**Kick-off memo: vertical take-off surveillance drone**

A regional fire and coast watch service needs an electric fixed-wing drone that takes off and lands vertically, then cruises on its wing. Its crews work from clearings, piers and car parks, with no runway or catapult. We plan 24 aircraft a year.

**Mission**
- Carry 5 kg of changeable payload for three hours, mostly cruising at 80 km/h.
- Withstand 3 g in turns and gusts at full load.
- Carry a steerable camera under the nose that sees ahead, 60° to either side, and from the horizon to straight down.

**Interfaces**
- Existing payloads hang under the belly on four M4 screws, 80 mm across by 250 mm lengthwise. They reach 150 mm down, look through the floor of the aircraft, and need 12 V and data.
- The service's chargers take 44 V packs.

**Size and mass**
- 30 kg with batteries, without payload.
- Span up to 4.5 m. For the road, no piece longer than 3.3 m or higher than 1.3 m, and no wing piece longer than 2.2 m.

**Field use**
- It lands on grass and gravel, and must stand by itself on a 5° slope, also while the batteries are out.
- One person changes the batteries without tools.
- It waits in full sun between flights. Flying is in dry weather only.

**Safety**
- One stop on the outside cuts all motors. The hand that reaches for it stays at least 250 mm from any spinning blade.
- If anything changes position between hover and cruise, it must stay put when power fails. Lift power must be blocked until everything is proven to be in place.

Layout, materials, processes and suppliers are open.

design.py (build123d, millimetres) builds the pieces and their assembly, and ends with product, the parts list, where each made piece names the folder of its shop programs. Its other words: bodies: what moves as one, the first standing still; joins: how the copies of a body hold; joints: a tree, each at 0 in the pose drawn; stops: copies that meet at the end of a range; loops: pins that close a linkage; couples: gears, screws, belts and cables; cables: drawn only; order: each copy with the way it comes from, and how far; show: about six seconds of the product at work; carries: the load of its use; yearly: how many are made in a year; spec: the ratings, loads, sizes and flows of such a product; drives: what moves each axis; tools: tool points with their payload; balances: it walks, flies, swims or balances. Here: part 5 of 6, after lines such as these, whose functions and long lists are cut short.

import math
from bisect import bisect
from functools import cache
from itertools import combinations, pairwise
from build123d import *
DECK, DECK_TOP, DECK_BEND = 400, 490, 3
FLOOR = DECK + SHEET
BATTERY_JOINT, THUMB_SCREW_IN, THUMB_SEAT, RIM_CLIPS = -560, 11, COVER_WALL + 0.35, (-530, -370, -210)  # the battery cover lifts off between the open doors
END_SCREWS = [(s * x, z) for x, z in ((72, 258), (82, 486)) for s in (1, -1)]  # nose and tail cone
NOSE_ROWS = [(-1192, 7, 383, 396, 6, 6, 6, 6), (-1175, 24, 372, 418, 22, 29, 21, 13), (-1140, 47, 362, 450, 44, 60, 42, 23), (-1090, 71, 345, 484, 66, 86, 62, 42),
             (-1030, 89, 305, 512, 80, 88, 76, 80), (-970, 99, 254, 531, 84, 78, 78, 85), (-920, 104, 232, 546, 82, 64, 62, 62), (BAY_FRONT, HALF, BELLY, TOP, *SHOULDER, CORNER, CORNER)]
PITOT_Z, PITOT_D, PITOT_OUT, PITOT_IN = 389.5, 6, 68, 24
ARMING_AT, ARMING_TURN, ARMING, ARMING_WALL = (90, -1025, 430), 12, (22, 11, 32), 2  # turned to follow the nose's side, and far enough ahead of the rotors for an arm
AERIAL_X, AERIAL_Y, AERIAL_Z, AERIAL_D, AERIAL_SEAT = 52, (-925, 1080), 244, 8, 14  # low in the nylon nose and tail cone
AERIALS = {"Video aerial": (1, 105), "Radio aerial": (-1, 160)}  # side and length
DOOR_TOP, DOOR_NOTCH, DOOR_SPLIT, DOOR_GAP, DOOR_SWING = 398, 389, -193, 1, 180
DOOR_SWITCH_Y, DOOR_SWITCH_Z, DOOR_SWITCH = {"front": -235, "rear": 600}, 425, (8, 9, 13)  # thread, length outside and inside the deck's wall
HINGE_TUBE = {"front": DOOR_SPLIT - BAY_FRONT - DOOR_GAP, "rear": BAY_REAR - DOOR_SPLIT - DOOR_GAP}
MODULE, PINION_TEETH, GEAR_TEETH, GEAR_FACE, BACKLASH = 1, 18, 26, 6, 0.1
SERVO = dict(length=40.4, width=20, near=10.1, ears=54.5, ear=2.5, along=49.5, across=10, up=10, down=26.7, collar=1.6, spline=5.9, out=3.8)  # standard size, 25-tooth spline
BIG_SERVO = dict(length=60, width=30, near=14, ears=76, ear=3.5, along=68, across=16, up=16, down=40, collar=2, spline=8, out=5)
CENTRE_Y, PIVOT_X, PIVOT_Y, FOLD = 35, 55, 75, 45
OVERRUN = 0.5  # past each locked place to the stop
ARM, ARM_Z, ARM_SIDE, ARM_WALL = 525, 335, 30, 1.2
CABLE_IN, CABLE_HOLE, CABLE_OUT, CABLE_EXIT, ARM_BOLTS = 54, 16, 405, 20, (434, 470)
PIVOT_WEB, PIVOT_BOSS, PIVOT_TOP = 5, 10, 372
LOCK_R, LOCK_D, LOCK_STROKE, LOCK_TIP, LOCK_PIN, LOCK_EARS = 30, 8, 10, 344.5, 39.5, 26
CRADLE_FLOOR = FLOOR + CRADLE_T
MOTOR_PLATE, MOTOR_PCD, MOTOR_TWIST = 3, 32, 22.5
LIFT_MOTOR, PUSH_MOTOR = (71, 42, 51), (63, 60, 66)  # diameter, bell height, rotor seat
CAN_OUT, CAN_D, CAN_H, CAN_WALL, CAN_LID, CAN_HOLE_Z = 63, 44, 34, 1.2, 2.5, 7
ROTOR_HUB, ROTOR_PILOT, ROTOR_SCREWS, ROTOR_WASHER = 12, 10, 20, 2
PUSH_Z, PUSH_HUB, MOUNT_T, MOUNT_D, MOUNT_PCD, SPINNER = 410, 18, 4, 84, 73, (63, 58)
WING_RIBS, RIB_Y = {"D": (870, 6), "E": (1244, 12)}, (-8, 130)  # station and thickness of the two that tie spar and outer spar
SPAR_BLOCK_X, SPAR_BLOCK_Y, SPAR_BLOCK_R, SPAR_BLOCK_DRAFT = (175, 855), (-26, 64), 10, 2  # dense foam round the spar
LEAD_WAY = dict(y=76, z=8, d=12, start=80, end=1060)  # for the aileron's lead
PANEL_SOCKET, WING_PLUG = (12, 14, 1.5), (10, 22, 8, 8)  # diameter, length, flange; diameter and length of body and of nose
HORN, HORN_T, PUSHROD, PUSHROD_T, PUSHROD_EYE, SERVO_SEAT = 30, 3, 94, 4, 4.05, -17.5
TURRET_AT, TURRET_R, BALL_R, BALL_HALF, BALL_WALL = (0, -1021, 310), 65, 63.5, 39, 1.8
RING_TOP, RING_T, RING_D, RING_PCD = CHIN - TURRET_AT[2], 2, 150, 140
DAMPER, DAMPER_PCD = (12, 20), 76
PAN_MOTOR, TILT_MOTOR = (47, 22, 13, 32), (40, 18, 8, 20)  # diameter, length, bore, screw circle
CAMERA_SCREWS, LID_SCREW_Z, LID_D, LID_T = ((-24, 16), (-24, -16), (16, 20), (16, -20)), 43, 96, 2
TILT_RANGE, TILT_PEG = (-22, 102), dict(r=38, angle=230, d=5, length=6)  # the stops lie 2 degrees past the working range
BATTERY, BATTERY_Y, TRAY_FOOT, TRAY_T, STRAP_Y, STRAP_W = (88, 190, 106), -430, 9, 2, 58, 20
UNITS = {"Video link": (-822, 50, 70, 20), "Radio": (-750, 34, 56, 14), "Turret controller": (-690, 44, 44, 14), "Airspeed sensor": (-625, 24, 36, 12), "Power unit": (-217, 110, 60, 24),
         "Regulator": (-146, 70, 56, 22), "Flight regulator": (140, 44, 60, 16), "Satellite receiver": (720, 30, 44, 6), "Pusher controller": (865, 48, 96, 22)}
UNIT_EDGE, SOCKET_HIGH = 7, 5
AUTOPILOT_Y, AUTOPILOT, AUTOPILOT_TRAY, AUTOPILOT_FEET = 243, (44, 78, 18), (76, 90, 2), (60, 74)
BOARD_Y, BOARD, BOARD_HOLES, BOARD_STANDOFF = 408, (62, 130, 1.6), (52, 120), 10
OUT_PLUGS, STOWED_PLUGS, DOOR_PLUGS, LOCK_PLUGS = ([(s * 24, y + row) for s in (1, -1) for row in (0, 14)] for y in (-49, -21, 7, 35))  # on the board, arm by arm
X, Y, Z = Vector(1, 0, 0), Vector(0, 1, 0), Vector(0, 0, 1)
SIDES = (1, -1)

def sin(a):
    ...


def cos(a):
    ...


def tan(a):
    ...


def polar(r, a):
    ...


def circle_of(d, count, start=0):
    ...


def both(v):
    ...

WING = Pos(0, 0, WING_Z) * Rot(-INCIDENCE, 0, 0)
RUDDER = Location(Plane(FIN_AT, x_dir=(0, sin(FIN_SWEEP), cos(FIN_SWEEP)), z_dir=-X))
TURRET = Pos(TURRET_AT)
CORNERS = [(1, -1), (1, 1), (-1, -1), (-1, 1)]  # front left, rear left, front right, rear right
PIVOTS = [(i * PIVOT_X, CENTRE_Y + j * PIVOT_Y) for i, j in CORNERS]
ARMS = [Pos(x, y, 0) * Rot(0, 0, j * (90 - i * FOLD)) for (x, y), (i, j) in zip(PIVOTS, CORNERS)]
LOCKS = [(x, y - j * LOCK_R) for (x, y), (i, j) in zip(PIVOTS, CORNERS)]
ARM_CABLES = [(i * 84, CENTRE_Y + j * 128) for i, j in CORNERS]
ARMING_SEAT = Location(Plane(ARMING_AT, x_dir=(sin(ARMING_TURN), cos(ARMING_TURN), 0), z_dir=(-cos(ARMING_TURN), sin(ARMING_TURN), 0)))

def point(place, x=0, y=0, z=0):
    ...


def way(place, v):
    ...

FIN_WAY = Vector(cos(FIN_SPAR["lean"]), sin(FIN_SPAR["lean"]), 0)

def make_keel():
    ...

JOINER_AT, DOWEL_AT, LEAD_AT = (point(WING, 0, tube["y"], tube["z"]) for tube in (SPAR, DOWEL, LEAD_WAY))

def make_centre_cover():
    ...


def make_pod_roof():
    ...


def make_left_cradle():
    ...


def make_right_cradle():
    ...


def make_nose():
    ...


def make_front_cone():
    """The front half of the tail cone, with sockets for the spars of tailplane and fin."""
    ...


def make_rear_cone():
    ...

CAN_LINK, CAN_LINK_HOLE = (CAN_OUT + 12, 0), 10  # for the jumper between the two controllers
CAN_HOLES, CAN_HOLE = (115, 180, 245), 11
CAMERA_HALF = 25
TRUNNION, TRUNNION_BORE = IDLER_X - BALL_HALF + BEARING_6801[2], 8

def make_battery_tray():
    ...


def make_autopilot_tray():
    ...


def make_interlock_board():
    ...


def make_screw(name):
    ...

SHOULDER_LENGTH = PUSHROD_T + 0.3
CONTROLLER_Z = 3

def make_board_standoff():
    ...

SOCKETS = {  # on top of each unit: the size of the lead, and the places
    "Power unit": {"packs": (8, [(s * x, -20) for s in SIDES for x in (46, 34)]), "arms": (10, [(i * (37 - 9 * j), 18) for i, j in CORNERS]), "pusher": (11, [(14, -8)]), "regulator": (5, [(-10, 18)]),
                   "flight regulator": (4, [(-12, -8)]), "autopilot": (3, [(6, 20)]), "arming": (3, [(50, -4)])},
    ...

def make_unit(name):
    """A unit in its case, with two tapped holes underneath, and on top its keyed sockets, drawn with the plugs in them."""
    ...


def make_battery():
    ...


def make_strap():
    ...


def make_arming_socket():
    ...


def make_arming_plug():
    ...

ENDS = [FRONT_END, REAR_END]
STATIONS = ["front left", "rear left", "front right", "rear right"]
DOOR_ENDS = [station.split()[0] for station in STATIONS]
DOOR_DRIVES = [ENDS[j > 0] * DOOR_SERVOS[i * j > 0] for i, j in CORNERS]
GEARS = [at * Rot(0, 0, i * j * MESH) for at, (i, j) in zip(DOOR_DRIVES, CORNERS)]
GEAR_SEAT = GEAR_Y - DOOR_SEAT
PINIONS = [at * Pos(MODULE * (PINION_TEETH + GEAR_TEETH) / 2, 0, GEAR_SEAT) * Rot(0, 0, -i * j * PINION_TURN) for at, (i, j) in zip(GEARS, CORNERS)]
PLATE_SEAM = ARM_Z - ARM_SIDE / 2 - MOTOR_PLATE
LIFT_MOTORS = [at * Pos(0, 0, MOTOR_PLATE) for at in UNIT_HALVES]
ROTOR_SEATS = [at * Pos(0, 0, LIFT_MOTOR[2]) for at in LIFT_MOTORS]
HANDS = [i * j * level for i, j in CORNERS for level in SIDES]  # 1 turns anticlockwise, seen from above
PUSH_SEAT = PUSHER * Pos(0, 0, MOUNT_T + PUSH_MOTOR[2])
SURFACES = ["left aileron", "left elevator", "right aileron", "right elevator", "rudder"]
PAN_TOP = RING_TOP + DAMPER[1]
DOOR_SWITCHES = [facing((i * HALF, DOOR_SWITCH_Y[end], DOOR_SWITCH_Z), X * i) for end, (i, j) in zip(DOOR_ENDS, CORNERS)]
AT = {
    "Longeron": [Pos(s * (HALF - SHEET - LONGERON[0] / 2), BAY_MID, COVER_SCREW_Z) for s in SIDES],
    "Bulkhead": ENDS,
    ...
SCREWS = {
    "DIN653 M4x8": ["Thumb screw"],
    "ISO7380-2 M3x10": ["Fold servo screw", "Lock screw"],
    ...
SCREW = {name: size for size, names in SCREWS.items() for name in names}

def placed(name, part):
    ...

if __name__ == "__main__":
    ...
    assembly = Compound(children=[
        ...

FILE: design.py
        *placed("Pusher controller", make_unit("Pusher controller")),  # Pusher controller
        *placed("Unit screw", make_screw(SCREW["Unit screw"])),  # Unit screw
        *placed("Battery tray", make_battery_tray()),  # Battery tray
        *placed("Tray screw", make_screw(SCREW["Tray screw"])),  # Tray screw
        *placed("Battery", make_battery()),  # Battery
        *placed("Strap", make_strap()),  # Strap
        *placed("Autopilot tray", make_autopilot_tray()),  # Autopilot tray
        *placed("Autopilot", make_unit("Autopilot")),  # Autopilot
        *placed("Autopilot screw", make_screw(SCREW["Autopilot screw"])),  # Autopilot screw
        *placed("Interlock board", make_interlock_board()),  # Interlock board
        *placed("Board standoff", make_board_standoff()),  # Board standoff
        *placed("Lower board screw", make_screw(SCREW["Lower board screw"])),  # Lower board screw
        *placed("Upper board screw", make_screw(SCREW["Upper board screw"])),  # Upper board screw
        *placed("Arming socket", make_arming_socket()),  # Arming socket
        *placed("Arming plug", make_arming_plug()),  # Arming plug
        *placed("Socket screw", make_screw(SCREW["Socket screw"])),  # Socket screw
        *placed("Keel", make_keel()),  # Keel
        *placed("Centre cover", make_centre_cover()),  # Centre cover
        *placed("Pod roof", make_pod_roof()),  # Pod roof
        *placed("Left cradle", make_left_cradle()),  # Left cradle
        *placed("Right cradle", make_right_cradle()),  # Right cradle
        *placed("Nose", make_nose()),  # Nose
        *placed("Front cone", make_front_cone()),  # Front cone
        *placed("Rear cone", make_rear_cone()),  # Rear cone
    ])


# ---------------------------------------------------------------- product

def all_of(*names):
    return [f"{name}-{n + 1}" for name in names for n in range(len(AT[name]))]


def share(k, count, *names):
    """The copies of the kth of several equal units."""
    return [copy for name in names for n, copy in enumerate(all_of(name)) if n * count // len(AT[name]) == k]


def place_of(copy):
    name, n = copy.rsplit("-", 1)
    return AT[name][int(n) - 1]


def triple(v):
    return [round(c, 6) + 0.0 for c in v]


def tapped(d, points, z, depth):
    pitch = {2.5: 0.45, 3: 0.5, 4: 0.7}[d]
    return [{"male": False, "d": d, "pitch": pitch, "from": [x, y, z], "to": [x, y, z + depth]} for x, y in points]


def shank(d, pitch, start, end, **more):
    return [{"male": True, "d": d, "pitch": pitch, **more, "from": [0, 0, start], "to": [0, 0, end]}]


def handed(*parts):
    return [f"{side} {part}" for side in ("Left", "Right") for part in parts]


def made(material, finish, *names):
    return {name: {"folder": name.lower().replace(" ", "_"), "material": material, "finish": finish} for name in names}


def bought(name, material, finish, grams, threads=()):
    return {"bought": name, "material": material, "finish": finish, "grams": grams, **({"threads": list(threads)} if threads else {})}


def servo_pieces(name, sold_as, servo, grams):
    top = servo["up"] + servo["collar"] + servo["out"]
    return {name: bought(sold_as, "aluminium", "black anodised aluminium", grams[0]), f"{name} output": bought(sold_as, "steel", "steel", grams[1], tapped(3, [(0, 0)], top, -7))}


def motor_pieces(name, sold_as, size, hub, finish, grams, **hand):
    rotor = tapped(3, circle_of(ROTOR_SCREWS, 2), size[2], -9) + [{**thread, **hand} for thread in tapped(4, [(0, 0)], size[2] + hub - 1, -min(hub - 2, 12))]
    return {f"{name} base": bought(sold_as, "aluminium", finish, grams[0], tapped(4, circle_of(MOTOR_PCD, 4, MOTOR_TWIST), 0, 7)), f"{name} bell": bought(sold_as, "aluminium", finish, grams[1], rotor)}


def gimbal_pieces(name, sold_as, size, thread, starts, grams):
    return {f"{name} {half}": bought(sold_as, "aluminium", "black anodised aluminium", grams / 2, tapped(thread, circle_of(size[3], 4, start), 0, 6)) for half, start in zip(("stator", "rotor"), starts)}


def box_piece(sold_as, length, grams):
    return bought(sold_as, "aluminium", "black anodised aluminium", grams, tapped(3, [(0, s * (length / 2 - UNIT_EDGE)) for s in SIDES], 0, 6))


GREY, LIGHT, BLACK = "#5c5c63 paint", "#c9cbcd plastic", "#1c1c1e paint"
DOORS = [f"{station.capitalize()} door" for station in STATIONS]
RIB_NAMES = [f"Wing rib {letter}" for letter in WING_RIBS]
UNIT_KINDS = {"Video link": ("video transmitter 1.4 GHz 12 V 8 W with two aerial ports", 85), "Turret controller": ("two-axis brushless gimbal controller 12 V 1.5 A", 25),
              "Airspeed sensor": ("digital airspeed sensor 5 V", 12), "Power unit": ("power distribution unit 12S 400 A with solid-state main switch, pre-charge, fuses and current sensor", 260),
              "Regulator": ("voltage regulator 12S to 8 V 40 A and 12 V 8 A, with a fuse on each output and an enable input for four", 130),
              "Flight regulator": ("dual voltage regulator 12S to 8 V 15 A and 5 V 5 A, with a fuse on each output", 60), "Radio": ("telemetry and command radio 900 MHz 5 V 1 W with two aerial ports", 25),
              "Satellite receiver": ("GNSS receiver with compass on a mast, 5 V", 70), "Pusher controller": ("brushless speed controller 12S 100 A with heat sink", 170)}
LOCK_KIND, RING_KIND, ARMING_KIND = "micro linear actuator 8 V, 10 mm stroke, 60 N rated at 8 mm/s, self-locking, with end switches", "capsule slip ring 12.5 mm, 12 ways 2 A", "latching arming plug with panel socket, two poles, 5 A"
FOAM, RESIN = "two-part rigid polyurethane foam, 32 kg/m3", "tough acrylic resin filled with glass bubbles, 0.7 g/cm3"
ROD_END = LOCK_TIP + LOCK_PIN - CRADLE_FLOOR

PIECES = {
    **made("aluminium 5052-H32", GREY, "Deck", "Keel", "Pod side", "Payload hatch", *DOORS),
    **made("aluminium 6063-T6", GREY, "Door stiffener"),
    **made("aluminium 7075-T6", GREY, "Leg bow", "Leg tie"),
    **made("aluminium 5052-H32", "aluminium", "Pod roof", *handed("cradle"), "Bulkhead hatch", "Turret ring", "Pan plate", "Autopilot tray"),
    **made("ABS", GREY, "Front cover", "Battery cover", "Centre cover", "End cover", *handed("upper skin", "lower skin"), "Tail skin A", "Tail skin B", "Fin skin A", "Fin skin B"),
    **made("PA12", GREY, "Nose", "Front cone", "Rear cone", *handed("wing root", "wing tip", "servo hatch", "tail root", "tail hatch"), "Tail tip", "Fin root", "Fin hatch", "Fin tip", "Vane", "Rim clip", "Door stop"),
    **made("PA12", LIGHT, "Bulkhead", "Bay rib", "Pod frame", "Leg block", "Door rib", "Short door rib", "Battery tray", "Joiner stop", *handed("servo rib", "hinge rib"), "Tail rib", "Fin rib",
           "Door clip", "Payload frame", "Front cover block", "Rear cover block"),
    **made("PA12", BLACK, "Yoke", "Motor cheek", "Bearing cheek", "Ball", "Spinner"),
    **made("aluminium 6061-T6", "black anodised aluminium", "Ball lid", "Bearing housing"),
    **made("aluminium 6061-T6", "#55575a anodised aluminium", "Joiner bush", "Dowel bush", "Spar sleeve"),
    **made("phosphor bronze", "bronze", "Guide bush"),
    **made("brass C360", "brass", "Counterweight"),
    **made("plywood", "birch", "Hoop", "Front hoop", *RIB_NAMES),
    **made("spruce", "spruce", "False spar"),
    **made("foam", "#c9b779 foam", *handed("spar block")),
    **made("aluminium 7075-T6", "aluminium", "Pivot plate", "Root fitting", "Arm tube", "Motor plate", "Wing spar", "Outer spar", "Joiner", "Wing dowel", "Tail spar", "Tail dowel", "Fin spar", "Hinge rod",
           "Pod rail", "Front hinge tube", "Rear hinge tube", "Door pinion", "Door gear", "Control horn", "Pushrod", "Inner servo plate", "Outer servo plate"),
    **made("aluminium 6061-T6", "aluminium", "Longeron", "Nut plate", "Strut", "Post", "Standoff", "Shaft spacer", "Arm sleeve", "Rotor washer", "Pusher mount"),
    **made("aluminium 6061-T6", "#b9cdd8 anodised aluminium", "Can"),
    **made("alloy steel 42CrMo4", "zinc steel", "Fold shaft", "Lock pin", "Lock plate"),
    **made("FR4", "green", "Interlock board"),
    **{name: {"bought": size} for name, size in SCREW.items()},
    **{name: {"bought": "INSERT M4x6"} for name in ("End insert", "Mount insert", "Cover insert", "Payload insert")},
    **{name: {"bought": "ISO10511 M4"} for name in ("Arm nut", "Can nut", "Leg nut")},
    **{f"{name} magnet": {"bought": "MAGNET 10x3"} for name in ("Door", "Stop", "Bulkhead", "Pod")},
    "Set screw": {"bought": "ISO4026 M5x8"},
    "Switch nut": {"bought": "ISO4035 M8x1"},
    "Thumb screw": bought("captive knurled thumb screw M4 x 8, with locking patch", "stainless steel", "blackened steel", 5.5, shank(4, 0.7, 0, -8)),
    **{name: bought("flanged button head screw ISO 7380-2 M3 x 10", "steel", "blackened steel", 0.8, shank(3, 0.5, 0, -10)) for name in SCREWS["ISO7380-2 M3x10"]},
    **{f"{name} bush": bought(f"flanged cable grommet for a hole of {d}", "PA6", "black plastic", 0.3)
       for name, d in (("Inlet", CABLE_HOLE), ("Outlet", CABLE_EXIT), ("Jumper", CAN_LINK_HOLE), ("Deck", CABLE_HOLE), ("Trunnion", TRUNNION_BORE))},
    "Lead tie": {**bought("cable tie 2.5 x 100, weatherproof", "PA6", "black plastic", 0.2), "flexible": True},
    **{name: bought(FOAM, "rigid polyurethane foam", "#e3d9a8 foam", grams) for name, grams in (("Left wing core", 270), ("Right wing core", 270), ("Tail core", 48), ("Fin core", 54))},
    **{name: bought(RESIN, "resin", "#e8e4d8 plastic", grams) for name, grams in (("Left nose bead", 30), ("Right nose bead", 30), ("Tail bead", 9), ("Fin bead", 9))},
    "Grommet": bought("cable grommet 16 x 12 for 3 mm", "rubber", "black rubber", 1),
    **{f"{name} bearing {ring} ring": {"bought": size} for name, size in (("Pivot", "BEARING 6001"), ("Tilt", "BEARING 6801")) for ring in ("inner", "outer")},
    **{name: {"bought": "INSERT M3x4"} for name in ("Ring insert", "Pod insert")},
    **{name: {"bought": "ISO7089 M3"} for name in ("Gear washer", "Cover washer")},
    "Horn pin": {"bought": "ISO2338 3x8"},
    "Vane pin": {"bought": "ISO2338 3x16"},
    "Fin dowel": {"bought": "ISO2338 6x50"},
    "Hinge pin": {**bought("slotted spring pin ISO 8752 3 x 12, heavy duty, 6.32 kN", "spring steel", "oiled spring steel", 0.393), "flexible": True},
    "Spinner screw": bought("socket cap screw M4 x 20, left-hand thread", "steel", "blackened steel", 2.6, shank(4, 0.7, 0, -20, left=True)),
    "Link screw": bought("shoulder screw 4 x 4.3, M3 x 3, 12.9, with locking patch", "steel", "blackened steel", 1.5, shank(3, 0.5, 0, -HORN_T)),
    "Board standoff": bought("brass board spacer M3 x 10, tapped through", "brass", "brass", 1.8, tapped(3, [(0, 0)], 0, 5) + tapped(3, [(0, 0)], BOARD_STANDOFF, -5)),
    "Damper": bought("rubber buffer mount 12 x 20 M3, two tapped holes", "rubber", "black rubber", 4, tapped(3, [(0, 0)], 0, 6) + tapped(3, [(0, 0)], DAMPER[1], -6)),
    "Foot": bought("rubber end cap for flat bar 22 x 5", "rubber", "#4a4a50 rubber", 4),
    "Pitot": bought("pitot-static tube 6 mm", "aluminium", "aluminium", 8),
    **servo_pieces("Fold servo", "steel-geared servo 8 V, 12 N m, with magnetic position sensor", BIG_SERVO, (157, 3.5)),
    **servo_pieces("Door servo", "steel-geared brushless servo 40 x 20, 8 V, 5 N m, 270 deg, with position output", SERVO, (78, 1.6)),
    **servo_pieces("Control servo", "steel-geared servo 40 x 20, 8 V, 2 N m", SERVO, (59, 1.6)),
    "Servo horn": bought("servo horn 25 teeth, 30 mm, M3", "aluminium", "aluminium", 3, tapped(3, [(HORN, 0)], -SERVO_SEAT, -HORN_T)),
    "Lock actuator": bought(LOCK_KIND, "PA6-GF30", "black plastic", 28),
    "Lock rod": bought(LOCK_KIND, "steel", "steel", 4, shank(3, 0.5, ROD_END, ROD_END - 6)),
    "Arm switch": bought("slotted optical switch 5 V, 6 mm gap", "PC", "black plastic", 3, tapped(3, [(0, 0)], 0, -8)),
    "Door switch": bought("inductive proximity switch M8 x 1, 5 V, senses aluminium at 2 mm", "brass", "nickel", 6, shank(8, 1, 0, -DOOR_SWITCH[2])),
    **{name: bought("keyed push-in plug with panel socket 12 mm, three poles, 5 A", "PA6", "black plastic", 3) for name in ("Wing socket", "Wing plug")},
    "Payload socket": bought("keyed panel socket 12 mm, six poles, 12 V 5 A and data", "PA6", "black plastic", 3),
    "Video aerial": bought("sleeve dipole aerial 1.4 GHz", "ABS", "black plastic", 8),
    "Radio aerial": bought("sleeve dipole aerial 900 MHz", "ABS", "black plastic", 11),
    **motor_pieces("Lift motor", "brushless outrunner motor 6215, 170 rpm/V, 12S 50 A, with shaft encoder", LIFT_MOTOR, ROTOR_HUB, "aluminium", (200, 130)),
    **motor_pieces("Pusher motor", "brushless outrunner motor 6364, 150 rpm/V, 12S 82 A, with shaft encoder", PUSH_MOTOR, PUSH_HUB, "black anodised aluminium", (420, 270), left=True),
    "Lift controller": bought("round brushless speed controller 12S 50 A, potted, with rotor parking", "aluminium", "black anodised aluminium", 55),
    "Anticlockwise rotor": bought("carbon propeller 23 x 7.5 inch, anticlockwise", "carbon fibre", "#3a3a3f plastic", 60),
    "Clockwise rotor": bought("carbon propeller 23 x 7.5 inch, clockwise", "carbon fibre", "#3a3a3f plastic", 60),
    "Propeller": bought("pusher propeller 25 x 16 inch", "carbon fibre", "#a9bcc0 plastic", 130),
    **gimbal_pieces("Pan", "hollow brushless gimbal motor 4108 with absolute encoder, 12 V", PAN_MOTOR, 3, (0, 45), 110),
    **gimbal_pieces("Tilt", "hollow brushless gimbal motor 3506 with absolute encoder, 12 V", TILT_MOTOR, 2.5, (45, 45), 64),
    "Slip ring": bought(RING_KIND, "ABS", "black plastic", 8),
    "Slip ring rotor": bought(RING_KIND, "ABS", "black plastic", 2),
    "Camera": bought("daylight zoom and thermal camera block 12 V 5 W", "aluminium", "black anodised aluminium", 260,
                     [{"male": False, "d": 3, "pitch": 0.5, "from": [CAMERA_HALF, y, z], "to": [CAMERA_HALF - 8, y, z]} for y, z in CAMERA_SCREWS]),
    "Daylight window": bought("optical window 30 x 2, coated", "glass", "clear", 3.5),
    "Thermal window": bought("germanium window 18 x 2, coated", "glass", "#30343c glass", 2.7),
    **{name: box_piece(sold_as, UNITS[name][2], grams) for name, (sold_as, grams) in UNIT_KINDS.items()},
    "Autopilot": box_piece("autopilot 5 V with two inertial units and barometer", AUTOPILOT[1], 75),
    "Battery": bought("lithium battery pack 12S 44 V 22 Ah 10C with protection board and thermistor", "lithium cells", "#24324a plastic", 3700),
    "Strap": bought("battery strap 20 mm with cam buckle", "fabric", "black fabric", 20),
    "Arming socket": bought(ARMING_KIND, "PA6", "yellow plastic", 10, tapped(3, circle_of(ARMING[2], 2), 0, 6)),
    "Arming plug": bought(ARMING_KIND, "PA6", "red plastic", 6),
}

BODIES, JOINTS, JOINS, DRIVES, COUPLES, LOOPS, STOPS = {"airframe": ["Deck-1"]}, [], [], [], [], [], []


def joint(name, on, copies, at, axis, reach=None, kind="hinge", **more):
    BODIES[name] = copies
    JOINTS.append({"name": name, "type": kind, "on": on, "moves": name, "at": triple(at), "axis": triple(axis), **({"range": list(reach)} if reach else {}), **more})


def drive(name, by, rated, peak, speed, **more):
    DRIVES.append({"joint": name, "by": by, "rated": rated, "peak": peak, "speed": speed, **more})


def join(how, firsts, seconds):
    """Joins the copies pair by pair; a single copy on either side is joined to all on the other."""
    count = max(len(firsts), len(seconds))
    JOINS.extend([firsts[n * len(firsts) // count], seconds[n * len(seconds) // count], how] for n in range(count))


def put(copies, side=Z, travel=40):
    return {"put": [copies] if isinstance(copies, str) else copies, "from": triple(Vector(side)), "travel": travel}


def fasten(copies, travel=12):
    """Steps for screws, nuts and inserts, each along its own axis."""
    ways = {copy: tuple(triple(way(place_of(copy), Z))) for copy in copies}
    length = lambda copy: float(SCREW.get(copy.rsplit("-", 1)[0], "x0").split("x")[1])
    return [put([c for c in copies if ways[c] == side], side, travel + max(map(length, copies))) for side in dict.fromkeys(ways.values())]


def group(name, steps, side=Z, travel=60):
    """Builds a unit aside and puts it in."""
    return [{"group": name, "steps": steps}, put(f"@{name}", side, travel)]


ROTORS = [f"{'Anticlockwise' if hand > 0 else 'Clockwise'} rotor-{n // 2 + 1}" for n, hand in enumerate(HANDS)]
LEVELS, ARM_RANGE = ("upper", "lower"), (-OVERRUN, FOLD + OVERRUN)


def arm_unit(k):
    """Bodies, joints and steps of an arm with its two lift motors."""
    (i, j), station, own = CORNERS[k], STATIONS[k], lambda *names: share(k, 4, *names)
    arm, lock, out = f"{station} arm", f"{station} lock", way(ARMS[k], X)
    joint(lock, "airframe", own("Lock pin", "Lock rod"), (*LOCKS[k], LOCK_TIP), Z, (0, LOCK_STROKE), "slide")
    drive(lock, own("Lock actuator", "Lock rod"), 60, 120, 8, brake=True)
    joint(arm, "airframe", own("Root fitting", "Fold shaft", "Shaft spacer", "Pivot bearing inner ring", "Lock plate", "Fold servo output", "Arm tube", "Arm sleeve", "Inlet bush", "Outlet bush", "Jumper bush", "Tang screw",
                               "Lock plate screw", "Set screw", "Lead tie", "Arm bolt", "Arm nut", "Motor plate", "Lift motor base", "Lift motor screw", "Can", "Lift controller", "Can bolt", "Can nut"),
          (*PIVOTS[k], ARM_Z), Z * i * j, ARM_RANGE, after={lock: LOCK_STROKE})
    drive(arm, own("Fold servo", "Fold servo output"), 8, 12, 30)
    STOPS.extend({"joint": arm, "at": at, "between": [*own("Root fitting"), post]} for at, post in zip(ARM_RANGE, own("Post")))
    unit, cans, blades = [], [], []
    for level, s in enumerate(SIDES):
        n, rotor = 2 * k + level, f"{station} {LEVELS[level]} rotor"
        half = lambda *names: share(n, 8, *names)
        joint(rotor, arm, [*half("Lift motor bell", "Rotor screw"), ROTORS[n], f"Rotor washer-{n + 1}"], point(ROTOR_SEATS[n]), Z * HANDS[n])
        drive(rotor, half("Lift motor base", "Lift motor bell"), 1.8, 2.8, 5500 * 6)
        unit += group(f"{rotor} motor", [put(half("Motor plate")), put(half("Lift motor base", "Lift motor bell"), Z * s), *fasten(half("Lift motor screw"))], Z * s)
        cans += group(f"{rotor} can", [put(half("Can")), put(half("Lift controller"), Z * -s)], Z * s)
        blades += [put(ROTORS[n], Z * s, 15), put(f"Rotor washer-{n + 1}", Z * s, 10), *fasten(half("Rotor screw"))]
    rings = [share(2 * k + level, 8, "Pivot bearing inner ring", "Pivot bearing outer ring") for level in (0, 1)]
    return group(arm, [put(own("Root fitting")), put(own("Arm tube"), out, 60), *fasten(own("Tang screw")), put(own("Arm sleeve")), *fasten(own("Inlet bush", "Outlet bush")),
                       *group(f"{station} lift unit", [*unit, *fasten(own("Jumper bush")), *cans, *fasten(own("Can bolt")), *fasten(own("Can nut"))], -Z, 90), *fasten(own("Arm bolt")), *fasten(own("Arm nut")),
                       {"put": own("Lead tie"), "in_place": "tied"}, *blades, put(own("Fold shaft"), -Z, 90), put(own("Lock plate")), *fasten(own("Set screw")), *fasten(own("Lock plate screw")),
                       put(own("Shaft spacer")[0], -Z), put(own("Shaft spacer")[1]), put(rings[0], -Z), put(rings[1])], Z, 80)


def door_drive(k):
    station, own = STATIONS[k], lambda *names: share(k, 4, *names)
    into_bay = Y * -CORNERS[k][1]
    return [put(own("Door servo", "Door servo output"), -into_bay), *fasten(own("Door servo screw")), put(own("Door gear"), into_bay, 10), put(own("Gear washer"), into_bay, 10), *fasten(own("Gear screw"))]


def door_unit(k):
    (i, j), station, own = CORNERS[k], STATIONS[k], lambda *names: share(k, 4, *names)
    name, gear, panel, pipe = f"{station} door", f"{station} door gear", f"{DOORS[k]}-1", f"{DOOR_ENDS[k].capitalize()} hinge tube-{k // 2 + 1}"
    ribs, clips, pins, magnets = own("Door rib", "Short door rib"), own("Door clip"), own("Hinge pin"), own("Door magnet")
    stiffener = [f"Door stiffener-{k // 2 + 1}"] if j > 0 else []
    stowed = {f"{other} {part}": value for other, corner in zip(STATIONS, CORNERS) if corner[0] == i for part, value in (("lock", LOCK_STROKE), ("arm", FOLD))}
    joint(name, "airframe", [panel, pipe, *ribs, *clips, *magnets, *stiffener, *own("Door pinion"), *pins], point(PINIONS[k]), Y * i, (0, DOOR_SWING), after=stowed)
    joint(gear, "airframe", own("Door gear", "Door servo output", "Gear washer", "Gear screw"), point(GEARS[k], z=GEAR_SEAT), Y * i)
    COUPLES.append({"follows": gear, "drive": name, "ratio": -PINION_TEETH / GEAR_TEETH, "between": own("Door gear", "Door pinion")})
    drive(name, own("Door servo", "Door servo output"), 2, 3.3, 180)
    STOPS.extend({"joint": name, "at": at, "between": pair} for at, pair in ((0, [panel, own("Door stop")[0]]), (DOOR_SWING, [ribs[j < 0], f"Pod frame-{k % 2 + 1}"])))
    join("glue", [panel], [*ribs, *clips, *stiffener])
    join("glue", own("Door rib"), magnets)
    join("press", [pipe], pins)
    join("press", [*own("Door pinion"), *ribs], pins)
    return [*group(name, [put([*ribs, *clips]), put(magnets, X * -i, 10), put(panel, X * -i, 30), *(put(angle, X * i, 10) for angle in stiffener)], X * i),
            put(own("Door pinion"), way(GEARS[k], X), 30), put(pipe, Y * j, HINGE_TUBE[DOOR_ENDS[k]] + 10), put(pins, way(PINIONS[k], X), 16)]


def surface_unit(k, reach, root, rib, tip, entry):
    """Bodies and joints of a control surface; returns the steps for its hinge, its servo and its pushrod."""
    name, own = SURFACES[k], lambda *names: share(k, 5, *names)
    frame = AT["Hinge rod"][k]
    out, vanes, screws = way(frame, X), own("Vane"), own("Link screw")
    axis = out * (-1 if name.startswith("right") else 1)
    joint(name, "airframe", [*own("Vane", "Hinge rod", "Control horn", "Horn pin", "Vane pin"), screws[0]], point(frame), axis, both(reach))
    joint(f"{name} servo", "airframe", [*own("Control servo output", "Servo horn", "Servo horn screw"), screws[1]], point(frame, 0, -PUSHROD, 0), axis)
    joint(f"{name} pushrod", f"{name} servo", own("Pushrod"), point(place_of(screws[1]), z=SHOULDER_LENGTH / 2), axis)
    LOOPS.append({"between": [f"{name} pushrod", name], "at": triple(point(place_of(screws[0]), z=SHOULDER_LENGTH / 2)), "axis": triple(axis)})
    drive(name, own("Control servo", "Control servo output"), 1.2, 2, 400)
    join("glue", own("Hinge rod"), [*vanes, *own("Control horn")])
    join("glue", own("Horn pin"), [vanes[0], *own("Control horn")])
    join("glue", own("Vane pin"), vanes)
    hinge = [put(root), *(put(copy, out, travel) for copy, travel in ((own("Hinge rod"), 30), (own("Control horn"), 580), (own("Horn pin"), 12), (vanes[0], 580), (rib, 300), (own("Vane pin"), 20),
                                                                     (vanes[1], 300), (tip, 40)))]
    servo = [*group(f"{name} servo", [put(own("Control servo", "Control servo output")), put(own("Servo horn"), out, 8), *fasten(own("Servo horn screw"))], way(frame, entry)),
             *fasten(own("Control servo screw"))]
    return hinge, servo, [put(own("Pushrod"), out, 10), *fasten(screws)]


def close_shell(skins, bead, core, frames):
    """Two skins are bonded to each other along their seams, to the frames between them, and to bead and core; returns the last steps."""
    join("glue", skins[:1], skins[1:])
    for skin in skins:
        join("glue", [skin], [*frames, bead, core])
    return [{"put": [filling], "in_place": "poured"} for filling in (bead, core)]


def wing_unit(k):
    side, s = ("Left", "Right")[k], SIDES[k]
    one, own = lambda part: f"{side} {part}-1", lambda *names: share(k, 2, *names)
    hinge, servo, link = surface_unit(2 * k, 20, one("servo rib"), one("hinge rib"), one("wing tip"), Z * s)
    ribs, spars, inward, up = own(*RIB_NAMES), share(2 * k, 5, "False spar"), X * -s, way(WING, Z)
    filling = close_shell([one("upper skin"), one("lower skin")], one("nose bead"), one("wing core"), [*ribs, *spars, one("spar block"), one("wing root"), one("wing tip"), one("servo rib"), one("hinge rib")])
    join("glue", own("Wing spar"), [*ribs, one("spar block"), one("wing root"), one("servo rib"), one("wing core"), *own("Joiner stop", "Spar sleeve")])
    join("glue", own("Outer spar"), [*ribs, one("servo rib"), one("hinge rib"), one("wing tip"), one("wing core")])
    join("glue", [one("wing root")], own("Wing plug"))
    down = way(AT["Hinge rod"][2 * k], Z) * -s
    return [*group(f"{side.lower()} wing", [*hinge, put(ribs[1], up), put(own("Outer spar"), inward, 630), put(own("Wing spar"), inward, 220), put(ribs[0], inward, WING_RIBS["D"][0] - 90),
                                            put(one("spar block"), inward, SPAR_BLOCK_X[1] - 90), put(one("wing root"), inward, 60), *(put(copy, inward, 340) for copy in own("Spar sleeve", "Joiner stop")[::-1]),
                                            put(own("Wing plug"), inward, 30), put(spars, -down), put(one("lower skin"), -up), put(one("upper skin"), up), *filling,
                                            *group(f"{side.lower()} servo hatch", [put(one("servo hatch")), *servo], down), *fasten(own("Servo hatch screw")), *link], -inward, 340), *fasten(own("Wing screw"))]


def tail_unit(k, name, root, hatch, kind, n, out, travel):
    rib, tip, bead, core, *skins = (f"{kind} {part}-{n}" for part in ("rib", "tip", "bead", "core", "skin A", "skin B"))
    frame, s = AT["Hinge rod"][k], -1 if name.startswith("right") else 1
    hinge, servo, link = surface_unit(k, 25, root, rib, tip, Z * s)
    spars, up = share(k, 5, "False spar"), way(frame, Z)
    closing = [{"group": f"{name} hatch", "steps": [put(hatch), *servo]}, {"put": [f"@{name} hatch"], "path": [triple(way(frame, v)) for v in (Z * -6 * s, X * -3, Z * -50 * s)]},
               *fasten(share(k // 2, 3, "Tail hatch screw"))]
    filling = close_shell(skins, bead, core, [root, rib, tip, *spars])
    spar = [put("Fin spar-1", -out, 760), put("Fin dowel-1", -out, 40)] if name == "fin" else []
    return group(name, [*hinge, *spar, put(spars, up), put(skins[0], up), put(skins[1], -up), *filling, *closing, *link], out, travel)

def turret_unit():
    first = lambda names: [f"{name}-1" for name in names.split(", ")]
    turret_screws = lambda name: share(0, 2, name)
    joint("pan", "airframe", [*first("Yoke, Motor cheek, Bearing cheek, Bearing housing, Pan rotor, Slip ring rotor, Tilt stator, Tilt bearing outer ring"), *all_of("Pan rotor screw", "Cheek screw", "Tilt stator screw")], TURRET_AT, Z)
    joint("tilt", "pan", [*first("Ball, Ball lid, Trunnion bush, Camera, Counterweight, Tilt rotor, Tilt bearing inner ring, Daylight window, Thermal window"), *all_of("Tilt rotor screw", "Lid screw", "Camera screw")], TURRET_AT, X, TILT_RANGE)
    STOPS.extend({"joint": "tilt", "at": at, "between": first("Ball, Motor cheek")} for at in TILT_RANGE)
    drive("pan", first("Pan stator, Pan rotor"), 0.12, 0.18, 100)
    drive("tilt", first("Tilt stator, Tilt rotor"), 0.06, 0.1, 100)
    return group("turret", [put("Ball-1"), put(first("Tilt stator, Tilt rotor"), X), *fasten(all_of("Tilt rotor screw")), {"put": ["Counterweight-1"], "path": [[0, -30, 0], [-90, 0, 0]]},
                            {"put": ["Camera-1"], "path": [[0, 14, 0], [-90, 0, 0]]}, *fasten(all_of("Camera screw")),
                            put(first("Daylight window, Thermal window"), -Y, 10), put("Ball lid-1", -X, 10), *fasten(all_of("Lid screw", "Trunnion bush")), put(first("Tilt bearing inner ring, Tilt bearing outer ring"), -X, 15),
                            *group("yoke", [put("Yoke-1"), put(first("Pan stator, Pan rotor")), *fasten(all_of("Pan rotor screw"))]),
                            put("Motor cheek-1", X), put("Bearing housing-1", -X, 12), put("Bearing cheek-1", -X), *fasten(all_of("Cheek screw", "Tilt stator screw")),
                            *group("turret ring", [put("Turret ring-1"), put(turret_screws("Damper")), *fasten(turret_screws("Lower damper screw"))]),
                            put("Pan plate-1"), *fasten([*turret_screws("Upper damper screw"), *all_of("Pan stator screw")]), put(first("Slip ring, Slip ring rotor"))], -Z)


def bulkhead_unit(e):
    return group(f"{DOOR_ENDS[e]} bulkhead", [put(f"Bulkhead-{e + 1}"), *fasten(share(e, 2, "Bulkhead magnet")), *door_drive(e), *door_drive(e + 2), put(f"Bulkhead hatch-{e + 1}", way(ENDS[e], Y), 10), *fasten(share(e, 2, "Hatch screw"))], -way(ENDS[e], Y))


def cradle_unit(k):
    cradle, plates, bushes = all_of(*handed("cradle"))[k], share(k, 2, "Inner servo plate", "Outer servo plate"), share(k, 2, "Joiner bush", "Dowel bush", "Wing socket")
    join("glue", [cradle], [*plates, *bushes])
    return group(f"{('left', 'right')[k]} cradle", [put(cradle), put(plates, -Z, 10), put(bushes, X * SIDES[k], 20)], Z, 100)


def aerials(e):
    """They come in through the open end of nose or tail cone."""
    return [{"put": [copy], "path": [triple(Z * (AERIAL_SEAT + 2)), triple(way(ENDS[e], Y) * 100)]} for copy in share(e, 2, *AERIALS)]


def end_screws(e):
    """The lower two come in through the bay's open sides, the upper two from above."""
    return [{"put": [copy], "path": [triple(way(ENDS[e], Y) * 30), triple(way(ENDS[e], (2 * x, 0, 0) if z < DECK else (0, 0, 120)))]} for copy, (x, z) in zip(share(e, 2, "End screw"), END_SCREWS)]


PUSHER_TURNS = [*all_of("Pusher motor bell", "Propeller", "Propeller screw", "Spinner", "Spinner screw"), "Rotor washer-9"]
joint("pusher", "airframe", PUSHER_TURNS, point(PUSH_SEAT), -Y)  # clockwise from behind, which tightens the spinner's left-hand screw
drive("pusher", all_of("Pusher motor base", "Pusher motor bell"), 3.6, 5.2, 5400 * 6)

# Fold servos and locks go in one by one once the deck is screwed to the pivot frame; each finds its own place on its shaft or guide, and is then tightened from above.
ORDER = [
    put("Pivot plate-1"), put(all_of("Post"), Z, 70), *(step for k in range(4) for step in arm_unit(k)),
    *group("upper pivot plate", [put("Pivot plate-2"), put([*all_of("Guide bush"), *share(1, 2, "Arm switch")], -Z, 20), *fasten(share(1, 2, "Switch screw"))]),
    *({"put": [f"Arm switch-{k + 1}"], "path": [triple(way(ARMS[k], X) * -22), [0, 0, 60]]} for k in range(4)), *fasten(share(0, 2, "Switch screw")),
    *group("pod roof", [put("Pod roof-1"), put(all_of("Nut plate", "Payload socket"), -Z, 20)], -Z),
    *group("payload rack", [put(all_of("Payload frame")), *fasten(all_of("Payload insert")), put("Pod rail-1", X, 10), put("Pod rail-2", -X, 10)], -Z), *fasten(all_of("Lower post screw"), 30),
    *group("deck", [put("Deck-1"), *cradle_unit(0), *cradle_unit(1), put(all_of("Hoop", "Front hoop"), Z, 100), put(all_of("Longeron"), Y, 1900), put(all_of("Bay rib", "Standoff"), -Z), *fasten(all_of("Rib screw")),
                    put(all_of("Strut"), -Z), *fasten(all_of("Upper strut screw")), put(all_of("Grommet", "Deck bush"), Z, 180),
                    *(put([*share(k, 2, "Door stop", "Door switch"), *all_of("Rim clip")[k::2]], X * s, 20) for k, s in enumerate(SIDES)), *fasten(all_of("Stop magnet")),
                    *({"put": share(k, 2, "Switch nut"), "path": [[-18 * s, 0, 0], [0, 0, 100]]} for k, s in enumerate(SIDES)),
                    put(all_of(*UNITS, "Battery tray"), Z, 100), *fasten(all_of("Unit screw", "Tray screw")),
                    put([*share(1, 2, "Damper"), *all_of("Board standoff")], Z, 100), *fasten([*share(1, 2, "Lower damper screw"), *all_of("Lower board screw")]),
                    *group("autopilot", [put("Autopilot tray-1"), put("Autopilot-1"), *fasten(all_of("Autopilot screw"))], Z, 100), put("Interlock board-1", Z, 100),
                    *fasten([*share(1, 2, "Upper damper screw"), *all_of("Upper board screw")]), put("Front cover block-1", Y, 20), put("Rear cover block-1", -Y, 20), *fasten(all_of("Cover insert"))]),
    *fasten(all_of("Upper post screw")),
    *(put(share(k, 4, "Fold servo", "Fold servo output"), Z, 180) for k in range(4)),
    *(step for k in range(4) for step in group(f"{STATIONS[k]} lock", [put(share(k, 4, "Lock actuator", "Lock rod")), put(share(k, 4, "Lock pin"), -Z, 12)], Z, 180)),
    *fasten(all_of("Fold servo screw", "Lock screw")),
    put("Pod frame-1", -Y), put("Pod frame-2", Y), *fasten(all_of("Pod frame screw")), *fasten(all_of("Pod insert", "Pod magnet")),
    *(step for e in (0, 1) for step in group(f"{DOOR_ENDS[e]} leg block", [put(f"Leg block-{e + 1}"), *fasten(share(e, 2, "Leg nut"))], -Z, 80)),
    put("Keel-1", -Z), *fasten(all_of("Lower strut screw")), put("Payload hatch-1", -Z), *fasten(all_of("Payload screw")), *bulkhead_unit(0), *bulkhead_unit(1),
    put("Pod side-1", X), put("Pod side-2", -X), *fasten(all_of("Pod screw")),
    put(all_of("Leg bow"), -Z), *fasten(all_of("Leg screw")), put(all_of("Leg tie"), -Z), *fasten(all_of("Tie screw")), put(all_of("Foot"), -Z, 25),
    *group("nose", [put("Nose-1"), *fasten([*share(0, 2, "End insert"), *all_of("Ring insert")]), put("Pitot-1", -Y),
                    {"put": ["Arming socket-1"], "path": [triple(way(ARMING_SEAT, Z * 32)), [0, 180, 0]]}, *fasten(all_of("Socket screw")), put("Arming plug-1", way(ARMING_SEAT, -Z), 20), *aerials(0),
                    *turret_unit(), *fasten(all_of("Ring screw"))], -Y), *end_screws(0),
    *group("tail", [put("Front cone-1"), *fasten(share(1, 2, "End insert")), *aerials(1),
                    *tail_unit(4, "fin", "Fin root-1", "Fin hatch-1", "Fin", 1, way(RUDDER, FIN_WAY), 130), *fasten(all_of("Fin screw")),
                    put("Rear cone-1", Y), *fasten(all_of("Mount insert")),
                    *group("pusher", [put("Pusher mount-1"), put(all_of("Pusher motor base", "Pusher motor bell"), Y), *fasten(all_of("Pusher motor screw"))], Y), *fasten(all_of("Mount screw")),
                    put("Propeller-1", Y), put("Rotor washer-9", Y), *fasten(all_of("Propeller screw")), put("Spinner-1", Y), *fasten(all_of("Spinner screw")),
                    put("Tail spar-1", X, 850), put("Tail dowel-1", X, 260),
                    *(step for k, side in enumerate(("Left", "Right")) for step in tail_unit(2 * k + 1, f"{side.lower()} tailplane", f"{side} tail root-1", f"{side} tail hatch-1", "Tail", k + 1, X * SIDES[k], 640)),
                    *fasten(all_of("Tail screw"))], Y), *end_screws(1),
    put(all_of("Front cover", "Centre cover", "End cover"), Z, 150), *fasten(all_of("Cover washer")), *fasten(all_of("Cover screw")),
    *(step for k in range(4) for step in door_unit(k)),
    put("Joiner-1", X, 540), put("Wing dowel-1", X, 270), *wing_unit(0), *wing_unit(1),
    put("Battery-1", Z, 200), put("Battery-2", Z, 200), {"put": all_of("Strap"), "in_place": "tied"}, put("Battery cover-1", Z, 150), *fasten(all_of("Thumb screw")),
]

# Metal is bonded with epoxy; ABS and nylon with a tough acrylic glue.
join("glue", ["Deck-1"], all_of("Longeron", "Bulkhead", "Hoop", "Front hoop", *handed("cradle"), "Deck bush", "Door stop", "Rim clip"))
join("glue", all_of("Standoff"), ["Deck-1"])
join("glue", ["Front hoop-1", "Hoop-2"], all_of("Front cover block", "Rear cover block"))
for host, magnet in (("Door stop", "Stop magnet"), ("Bulkhead", "Bulkhead magnet"), ("Pod frame", "Pod magnet")):
    join("glue", all_of(host), all_of(magnet))
join("glue", ["Keel-1"], all_of("Bulkhead", "Pod frame", "Payload frame"))
join("glue", ["Pod roof-1"], all_of("Pod frame", "Nut plate", "Payload socket"))
join("glue", all_of("Pod rail") * 4, all_of("Leg block", "Payload frame"))
join("glue", all_of("Leg block"), all_of("Leg nut"))
join("glue", all_of("Leg bow"), all_of("Foot"))
join("glue", ["Front cone-1"], ["Rear cone-1", "Tail spar-1", *share(1, 2, *AERIALS)])
join("glue", ["Nose-1"], ["Pitot-1", *share(0, 2, *AERIALS)])
join("glue", ["Fin spar-1"], ["Fin root-1", "Fin rib-1", "Fin tip-1", "Fin core-1"])
join("glue", ["Fin dowel-1"], ["Fin root-1"])
join("glue", all_of("Can"), all_of("Lift controller"))
join("glue", ["Ball-1"], ["Daylight window-1", "Thermal window-1", "Counterweight-1"])
join("glue", ["Pan plate-1", "Yoke-1"], ["Slip ring-1", "Slip ring rotor-1"])  # set in silicone, which lets go for a change
join("press", ["Arming socket-1"], ["Arming plug-1"])  # it is plugged in and latches
for hosts, insert in ((["Nose-1", "Front cone-1"], "End insert"), (all_of("Pod frame"), "Pod insert"), (["Rear cone-1"], "Mount insert"), (["Nose-1"], "Ring insert"),
                      (all_of("Front cover block", "Rear cover block"), "Cover insert"), (all_of("Payload frame")[::-1] * 2, "Payload insert")):
    join("press", hosts, all_of(insert))  # its knurl is melted in with a hot tip
join("press", all_of("Fold shaft"), all_of("Pivot bearing inner ring"))
join("glue", all_of("Pivot plate") * 4, all_of("Pivot bearing outer ring"))  # they slide in, with a retaining compound that lets go for a change
join("glue", ["Pivot plate-2"], all_of("Guide bush"))
join("glue", ["Bearing housing-1"], ["Bearing cheek-1", "Tilt bearing outer ring-1"])  # the ring with retaining compound
for name in ("Root fitting", "Inlet bush", "Outlet bush"):
    join("glue", all_of("Arm tube"), all_of(name))
join("glue", all_of("Jumper bush"), all_of("Motor plate")[::2])
join("tie", all_of("Lead tie"), all_of("Motor plate")[::2])
join("glue", ["Ball lid-1"], ["Trunnion bush-1"])
join("press", ["Ball lid-1"], ["Tilt bearing inner ring-1"])
for strap in all_of("Strap"):
    join("tie", [strap], ["Battery tray-1", *all_of("Battery")])


def every(part, value):
    return {f"{station} {part}": value for station in STATIONS}


def rotors(turns):
    return {f"{station} {level} rotor": 360 * turns for station in STATIONS for level in LEVELS}


SHOW = [
    {"move": {**rotors(3), "pan": 50, "tilt": 35}, "seconds": 1, "steady": True},  # hover and look round
    {"move": {**rotors(5), "pusher": 720, "pan": -40, "left elevator": -20, "right elevator": -20}, "seconds": 0.9, "steady": True},  # transition
    {"move": {**every("lock", LOCK_STROKE), "pusher": 1440, "left elevator": 0, "right elevator": 0}, "seconds": 1.3, "steady": True},  # unlock
    {"move": {**every("arm", FOLD), "pusher": 2340, "pan": 0}, "seconds": 1.5, "steady": True},  # stow
    {"move": {**every("lock", 0), "pusher": 3060}, "seconds": 1.3, "steady": True},  # lock
    {"move": {**every("door", DOOR_SWING), "pusher": 3600}, "seconds": 1, "steady": True},  # shut
    {"move": {"pusher": 4140, "left aileron": 18, "right aileron": -18, "rudder": 22, "left elevator": 15, "right elevator": 15, "pan": 90, "tilt": 70}, "seconds": 1, "steady": True},  # orbit a target
]


def cable(d, colour, *corners, bodies=()):
    """A cable by its corner points, rounded at each. bodies: (number of the first corner, body) wherever it goes over to another body."""
    corners = [Vector(p) for p in corners]
    ways = [(b - a).normalized() for a, b in zip(corners, corners[1:])]
    body = lambda n: ["airframe", *(name for first, name in bodies if first <= n)][-1]
    stops = [(0, corners[0], ways[0])]
    for n, (before, after) in enumerate(zip(ways, ways[1:]), 1):
        back = max(3.1 * d * tan(before.get_angle(after) / 2), 1)
        stops += [(n, corners[n] - before * back, before), (n, corners[n] + after * back, after)]
    stops.append((len(ways), corners[-1], ways[-1]))
    return {"d": d, "finish": f"{colour} rubber", "through": [[body(n), triple(at), triple(along)] for n, at, along in stops]}


def bundle(cores, across, *corners, bodies=()):
    """Cores (diameter, colour, place across, place aside) side by side along the corner points; across is a direction square to the last run."""
    corners = [Vector(p) for p in corners]
    ways = [(b - a).normalized() for a, b in pairwise(corners)]
    leads = []
    for d, colour, u, v in cores:
        shift = across * u + across.cross(ways[-1]) * v
        points = [corners[-1] + shift]
        for at, (before, after) in zip(corners[-2:0:-1], [*pairwise(ways)][::-1]):
            mitre = shift - after * (shift.dot(before) / (1 + after.dot(before)))
            points.append(at + mitre)
            shift = mitre - before * mitre.dot(before)
        leads.append(cable(d, colour, corners[0] + shift, *points[::-1], bodies=bodies))
    return leads


ARM_LEAD = [(4.5, "red", 2.3, 0), (4.5, "black", -2.3, 0), (2.5, "grey", 0, 2.7)]  # silicone cores of 4 mm2, and the command bus
JUMPER = [(3.8, "red", 1.95, 0), (3.8, "black", -1.95, 0), (2, "grey", 0, 2.2)]  # 2.5 mm2
PUSHER_FEED = [(5.2, "red", 2.65, 0), (5.2, "black", -2.65, 0)]  # 6 mm2
PUSHER_LEAD = [*((5.2, "black", *p) for p in circle_of(6.1, 3)), (2, "grey", -4.1, 0)]  # 6 mm2, and the encoder
SLANT, SIDE_LANE = 30, 86


def port(unit, name, n=0):
    """A plug on top of a unit."""
    middle, high = (AUTOPILOT_Y, DAMPER[1] + AUTOPILOT_TRAY[2] + AUTOPILOT[2]) if unit == "Autopilot" else UNITS[unit][::3]
    x, y = SOCKETS[unit][name][1][n]
    return x, middle + y, FLOOR + high + SOCKET_HIGH


def plug(at):
    return at[0], BOARD_Y + at[1], FLOOR + BOARD_STANDOFF + BOARD[2]


def rise(socket, lane, toward=1):
    """From a socket up, and aslant to a lane (x, z) that runs along the deck, aft (1) or forward."""
    x, y, _ = socket
    return [socket, (x, y, lane[1]), *([(lane[0], y + toward * SLANT, lane[1])] if lane[0] != x else [])]


def past_batteries(lane):
    """Going aft."""
    x, z = lane
    return [(x, BATTERY_JOINT + 5, z), *((math.copysign(BATTERY[0] + 9, x), BATTERY_Y + y, z) for y in (-100, 120)), (x, BATTERY_Y + 160, z)]


def route(front, lane, rear):
    return [*rise(front, lane), *(past_batteries(lane) if front[1] < BATTERY_Y < rear[1] else []), *rise(rear, lane, -1)[::-1]]


def along_deck(d, colour, front, lane, rear):
    return cable(d, colour, *route(front, lane, rear))


def hop(d, colour, first, z, last):
    return cable(d, colour, first, (*first[:2], z), (*last[:2], z), last)


def arm_cables(k):
    (i, j), (x, y), arm, hole = CORNERS[k], PIVOTS[k], f"{STATIONS[k]} arm", ARM_CABLES[k]
    on_arm = lambda *points: [point(ARMS[k], *p) for p in points]
    can = lambda r: (ARM + CAN_OUT + r * cos(CAN_HOLES[0]), r * sin(CAN_HOLES[0]), PLATE_SEAM + MOTOR_PLATE + CAN_HOLE_Z)
    socket, high = port("Power unit", "arms", k), 468 if j < 0 else 482
    outside = [socket, (*socket[:2], high), *([(hole[0], -60, high)] if j > 0 else []), (*hole, high), (*hole, DECK - 8)]
    inside = on_arm((CABLE_IN - 2, 0, ARM_Z + 31), (CABLE_IN - 2, 0, ARM_Z), (CABLE_OUT - 15, 0, ARM_Z), (CABLE_OUT + 9, 24, ARM_Z),
                    *((ARM + u, v, PLATE_SEAM) for u, v in ((-60, 22.5), (-29, 25.3), (-10, 37.5), (33, 30.4))), can(36), can(19))
    servo_top = (x, y + j * 30, CRADLE_FLOOR + BIG_SERVO["ear"] + BIG_SERVO["down"])
    return [
        *bundle(ARM_LEAD, Z, *outside, *inside, bodies=[(len(outside), arm)]),
        *bundle(JUMPER, X, *on_arm(*((ARM + CAN_LINK[0], 0, PLATE_SEAM + s * (MOTOR_PLATE + CONTROLLER_Z)) for s in SIDES)), bodies=[(0, arm)]),
        *(cable(4, "black", point(motor, CAN_OUT - 19, 0, 5.3), point(motor, LIFT_MOTOR[0] / 2 - 1, 0, 5.3), bodies=[(0, arm)]) for motor in LIFT_MOTORS[2 * k:2 * k + 2]),
        hop(4, "orange", port("Regulator", "fold", k), 462, servo_top) if j < 0 else along_deck(4, "orange", port("Regulator", "fold", k), (i * 34, 462), servo_top),
        along_deck(3, "orange", (*LOCKS[k], CRADLE_FLOOR + 60), (i * 66, 484 - 2 * j), plug(LOCK_PLUGS[k])),
    ]


def switch_cable(n):
    """From the board down through the middle of the deck to an arm's switch, out (the first four) or stowed."""
    (i, j), stowed, switch = CORNERS[n % 4], n // 4, AT["Arm switch"][n]
    u, v = polar(5, j * (67.5 - 45 * stowed))
    drop, lane, low = (i * u, CENTRE_Y + v), (i * 21, 470 + 3 * (n % 2) + 6 * stowed), ARM_Z + 24 - PIVOT_TOP + PIVOT_WEB
    return cable(2.5, "grey", *route((*drop, ARM_Z + 24), lane, plug((OUT_PLUGS + STOWED_PLUGS)[n]))[::-1], point(switch, -20, 0, low), point(switch, -5, 0, low))


def door_cables(k):
    i, j = CORNERS[k]
    lane, servo, switch = (i * (SIDE_LANE if j < 0 else 74), 452), point(DOOR_DRIVES[k], SERVO["near"] - SERVO["length"], 0, -18), point(DOOR_SWITCHES[k], z=-DOOR_SWITCH[2])
    between = past_batteries(lane)[::-1] if j < 0 else []
    through = [(lane[0], servo.Y - j * 150, lane[1]), (i * 62, servo.Y - j * 100, lane[1]), (i * 62, servo.Y, lane[1]), (servo.X, servo.Y, lane[1]), servo]
    riser = (i * 81, switch.Y, switch.Z)
    return [cable(4, "orange", *rise(port("Regulator", "doors", k), lane, j), *between, *through),
            cable(2.5, "grey", switch, *(route(riser, (i * 72, 492), plug(DOOR_PLUGS[k])) if j < 0 else route(plug(DOOR_PLUGS[k]), (i * 72, 492), riser)[::-1]))]


def surface_cables(k):
    s, first, socket = (1, 1, -1, -1, 1)[k], port("Flight regulator", "servos", k), point(AT["Control servo"][k], SERVO["near"] - SERVO["length"] / 2, 0, -SERVO["down"])
    if "aileron" in SURFACES[k]:
        return [cable(4, "orange", first, (*first[:2], LEAD_AT.Z), LEAD_AT + X * s * 60, point(AT["Wing socket"][k // 2], z=PANEL_SOCKET[2] - PANEL_SOCKET[1])),
                cable(4, "orange", point(AT["Wing plug"][k // 2], z=WING_PLUG[1]), LEAD_AT + X * s * (LEAD_WAY["end"] - 20), socket)]
    if "elevator" in SURFACES[k]:
        return [cable(4, "orange", *rise(first, (s * 42, 441)), (s * 42, 1190, 441), (s * 56, socket.Y + 2, socket.Z), socket)]
    return [cable(4, "orange", *rise(first, (36, 446)), (36, 1060, 446), (3.5, 1137, 500), socket + X * 3.5)]


def turret_cables():
    over_ball = lambda s, y: [point(TURRET, s * x, y, z) for x, z in ((1, 66.3), (14, 64.4), (28, 59.8), (46, 47.5))]
    neck, pitot = TURRET_AT[1], NOSE_ROWS[0][0] + PITOT_IN + 2
    return [
        cable(4, "black", *rise(port("Turret controller", "slip ring"), (16, 442)), (16, -920, 442), (0, neck, 442), point(TURRET, z=PAN_TOP + RING_T + 1.5)),
        cable(3, "black", *rise(port("Turret controller", "pan"), (-12, 434)), (-12, -900, 434), point(TURRET, 0, 70, PAN_TOP - 5), point(TURRET, 0, PAN_MOTOR[0] / 2, PAN_TOP - 5)),
        *(cable(2, "black", *over_ball(1, y), point(TURRET, 51, y, 33), point(TURRET, 51, y, TILT_MOTOR[0] / 2), bodies=[(0, "pan")]) for y in both(1.1)),  # motor and encoder
        *(cable(2, "black", *over_ball(-1, y), point(TURRET, -54.5, y, 26), point(TURRET, -54.5, y, 0), point(TURRET, -CAMERA_HALF, y), bodies=[(0, "pan"), (6, "tilt")]) for y in both(1.1)),  # power and video
        *(cable(3, "clear", (0, pitot, PITOT_Z + z), (0, pitot + 24, PITOT_Z + z), (-32, neck - 50, 428 + z), (-32, -900, 446 + z),
                *rise(port("Airspeed sensor", "hoses", n), (-32, 446 + z), -1)[::-1]) for n, z in enumerate(both(1.5))),  # hoses for total and static pressure
    ]


def aerial_cables(unit, aerial):
    """One aerial in the nose and one in the tail cone, so that the metal bay never shades both."""
    side, length = AERIALS[aerial]
    front, rear = (tuple(point(at, z=length)) for at in AT[aerial])
    lane = (side * SIDE_LANE, 510)
    return [along_deck(3, "black", front, (front[0], 464), port(unit, "aerials")),
            cable(3, "black", *rise(port(unit, "aerials", 1), lane), *past_batteries(lane), (lane[0], 860, lane[1]), (rear[0], 960, 480), (*rear[:2], 480), rear)]
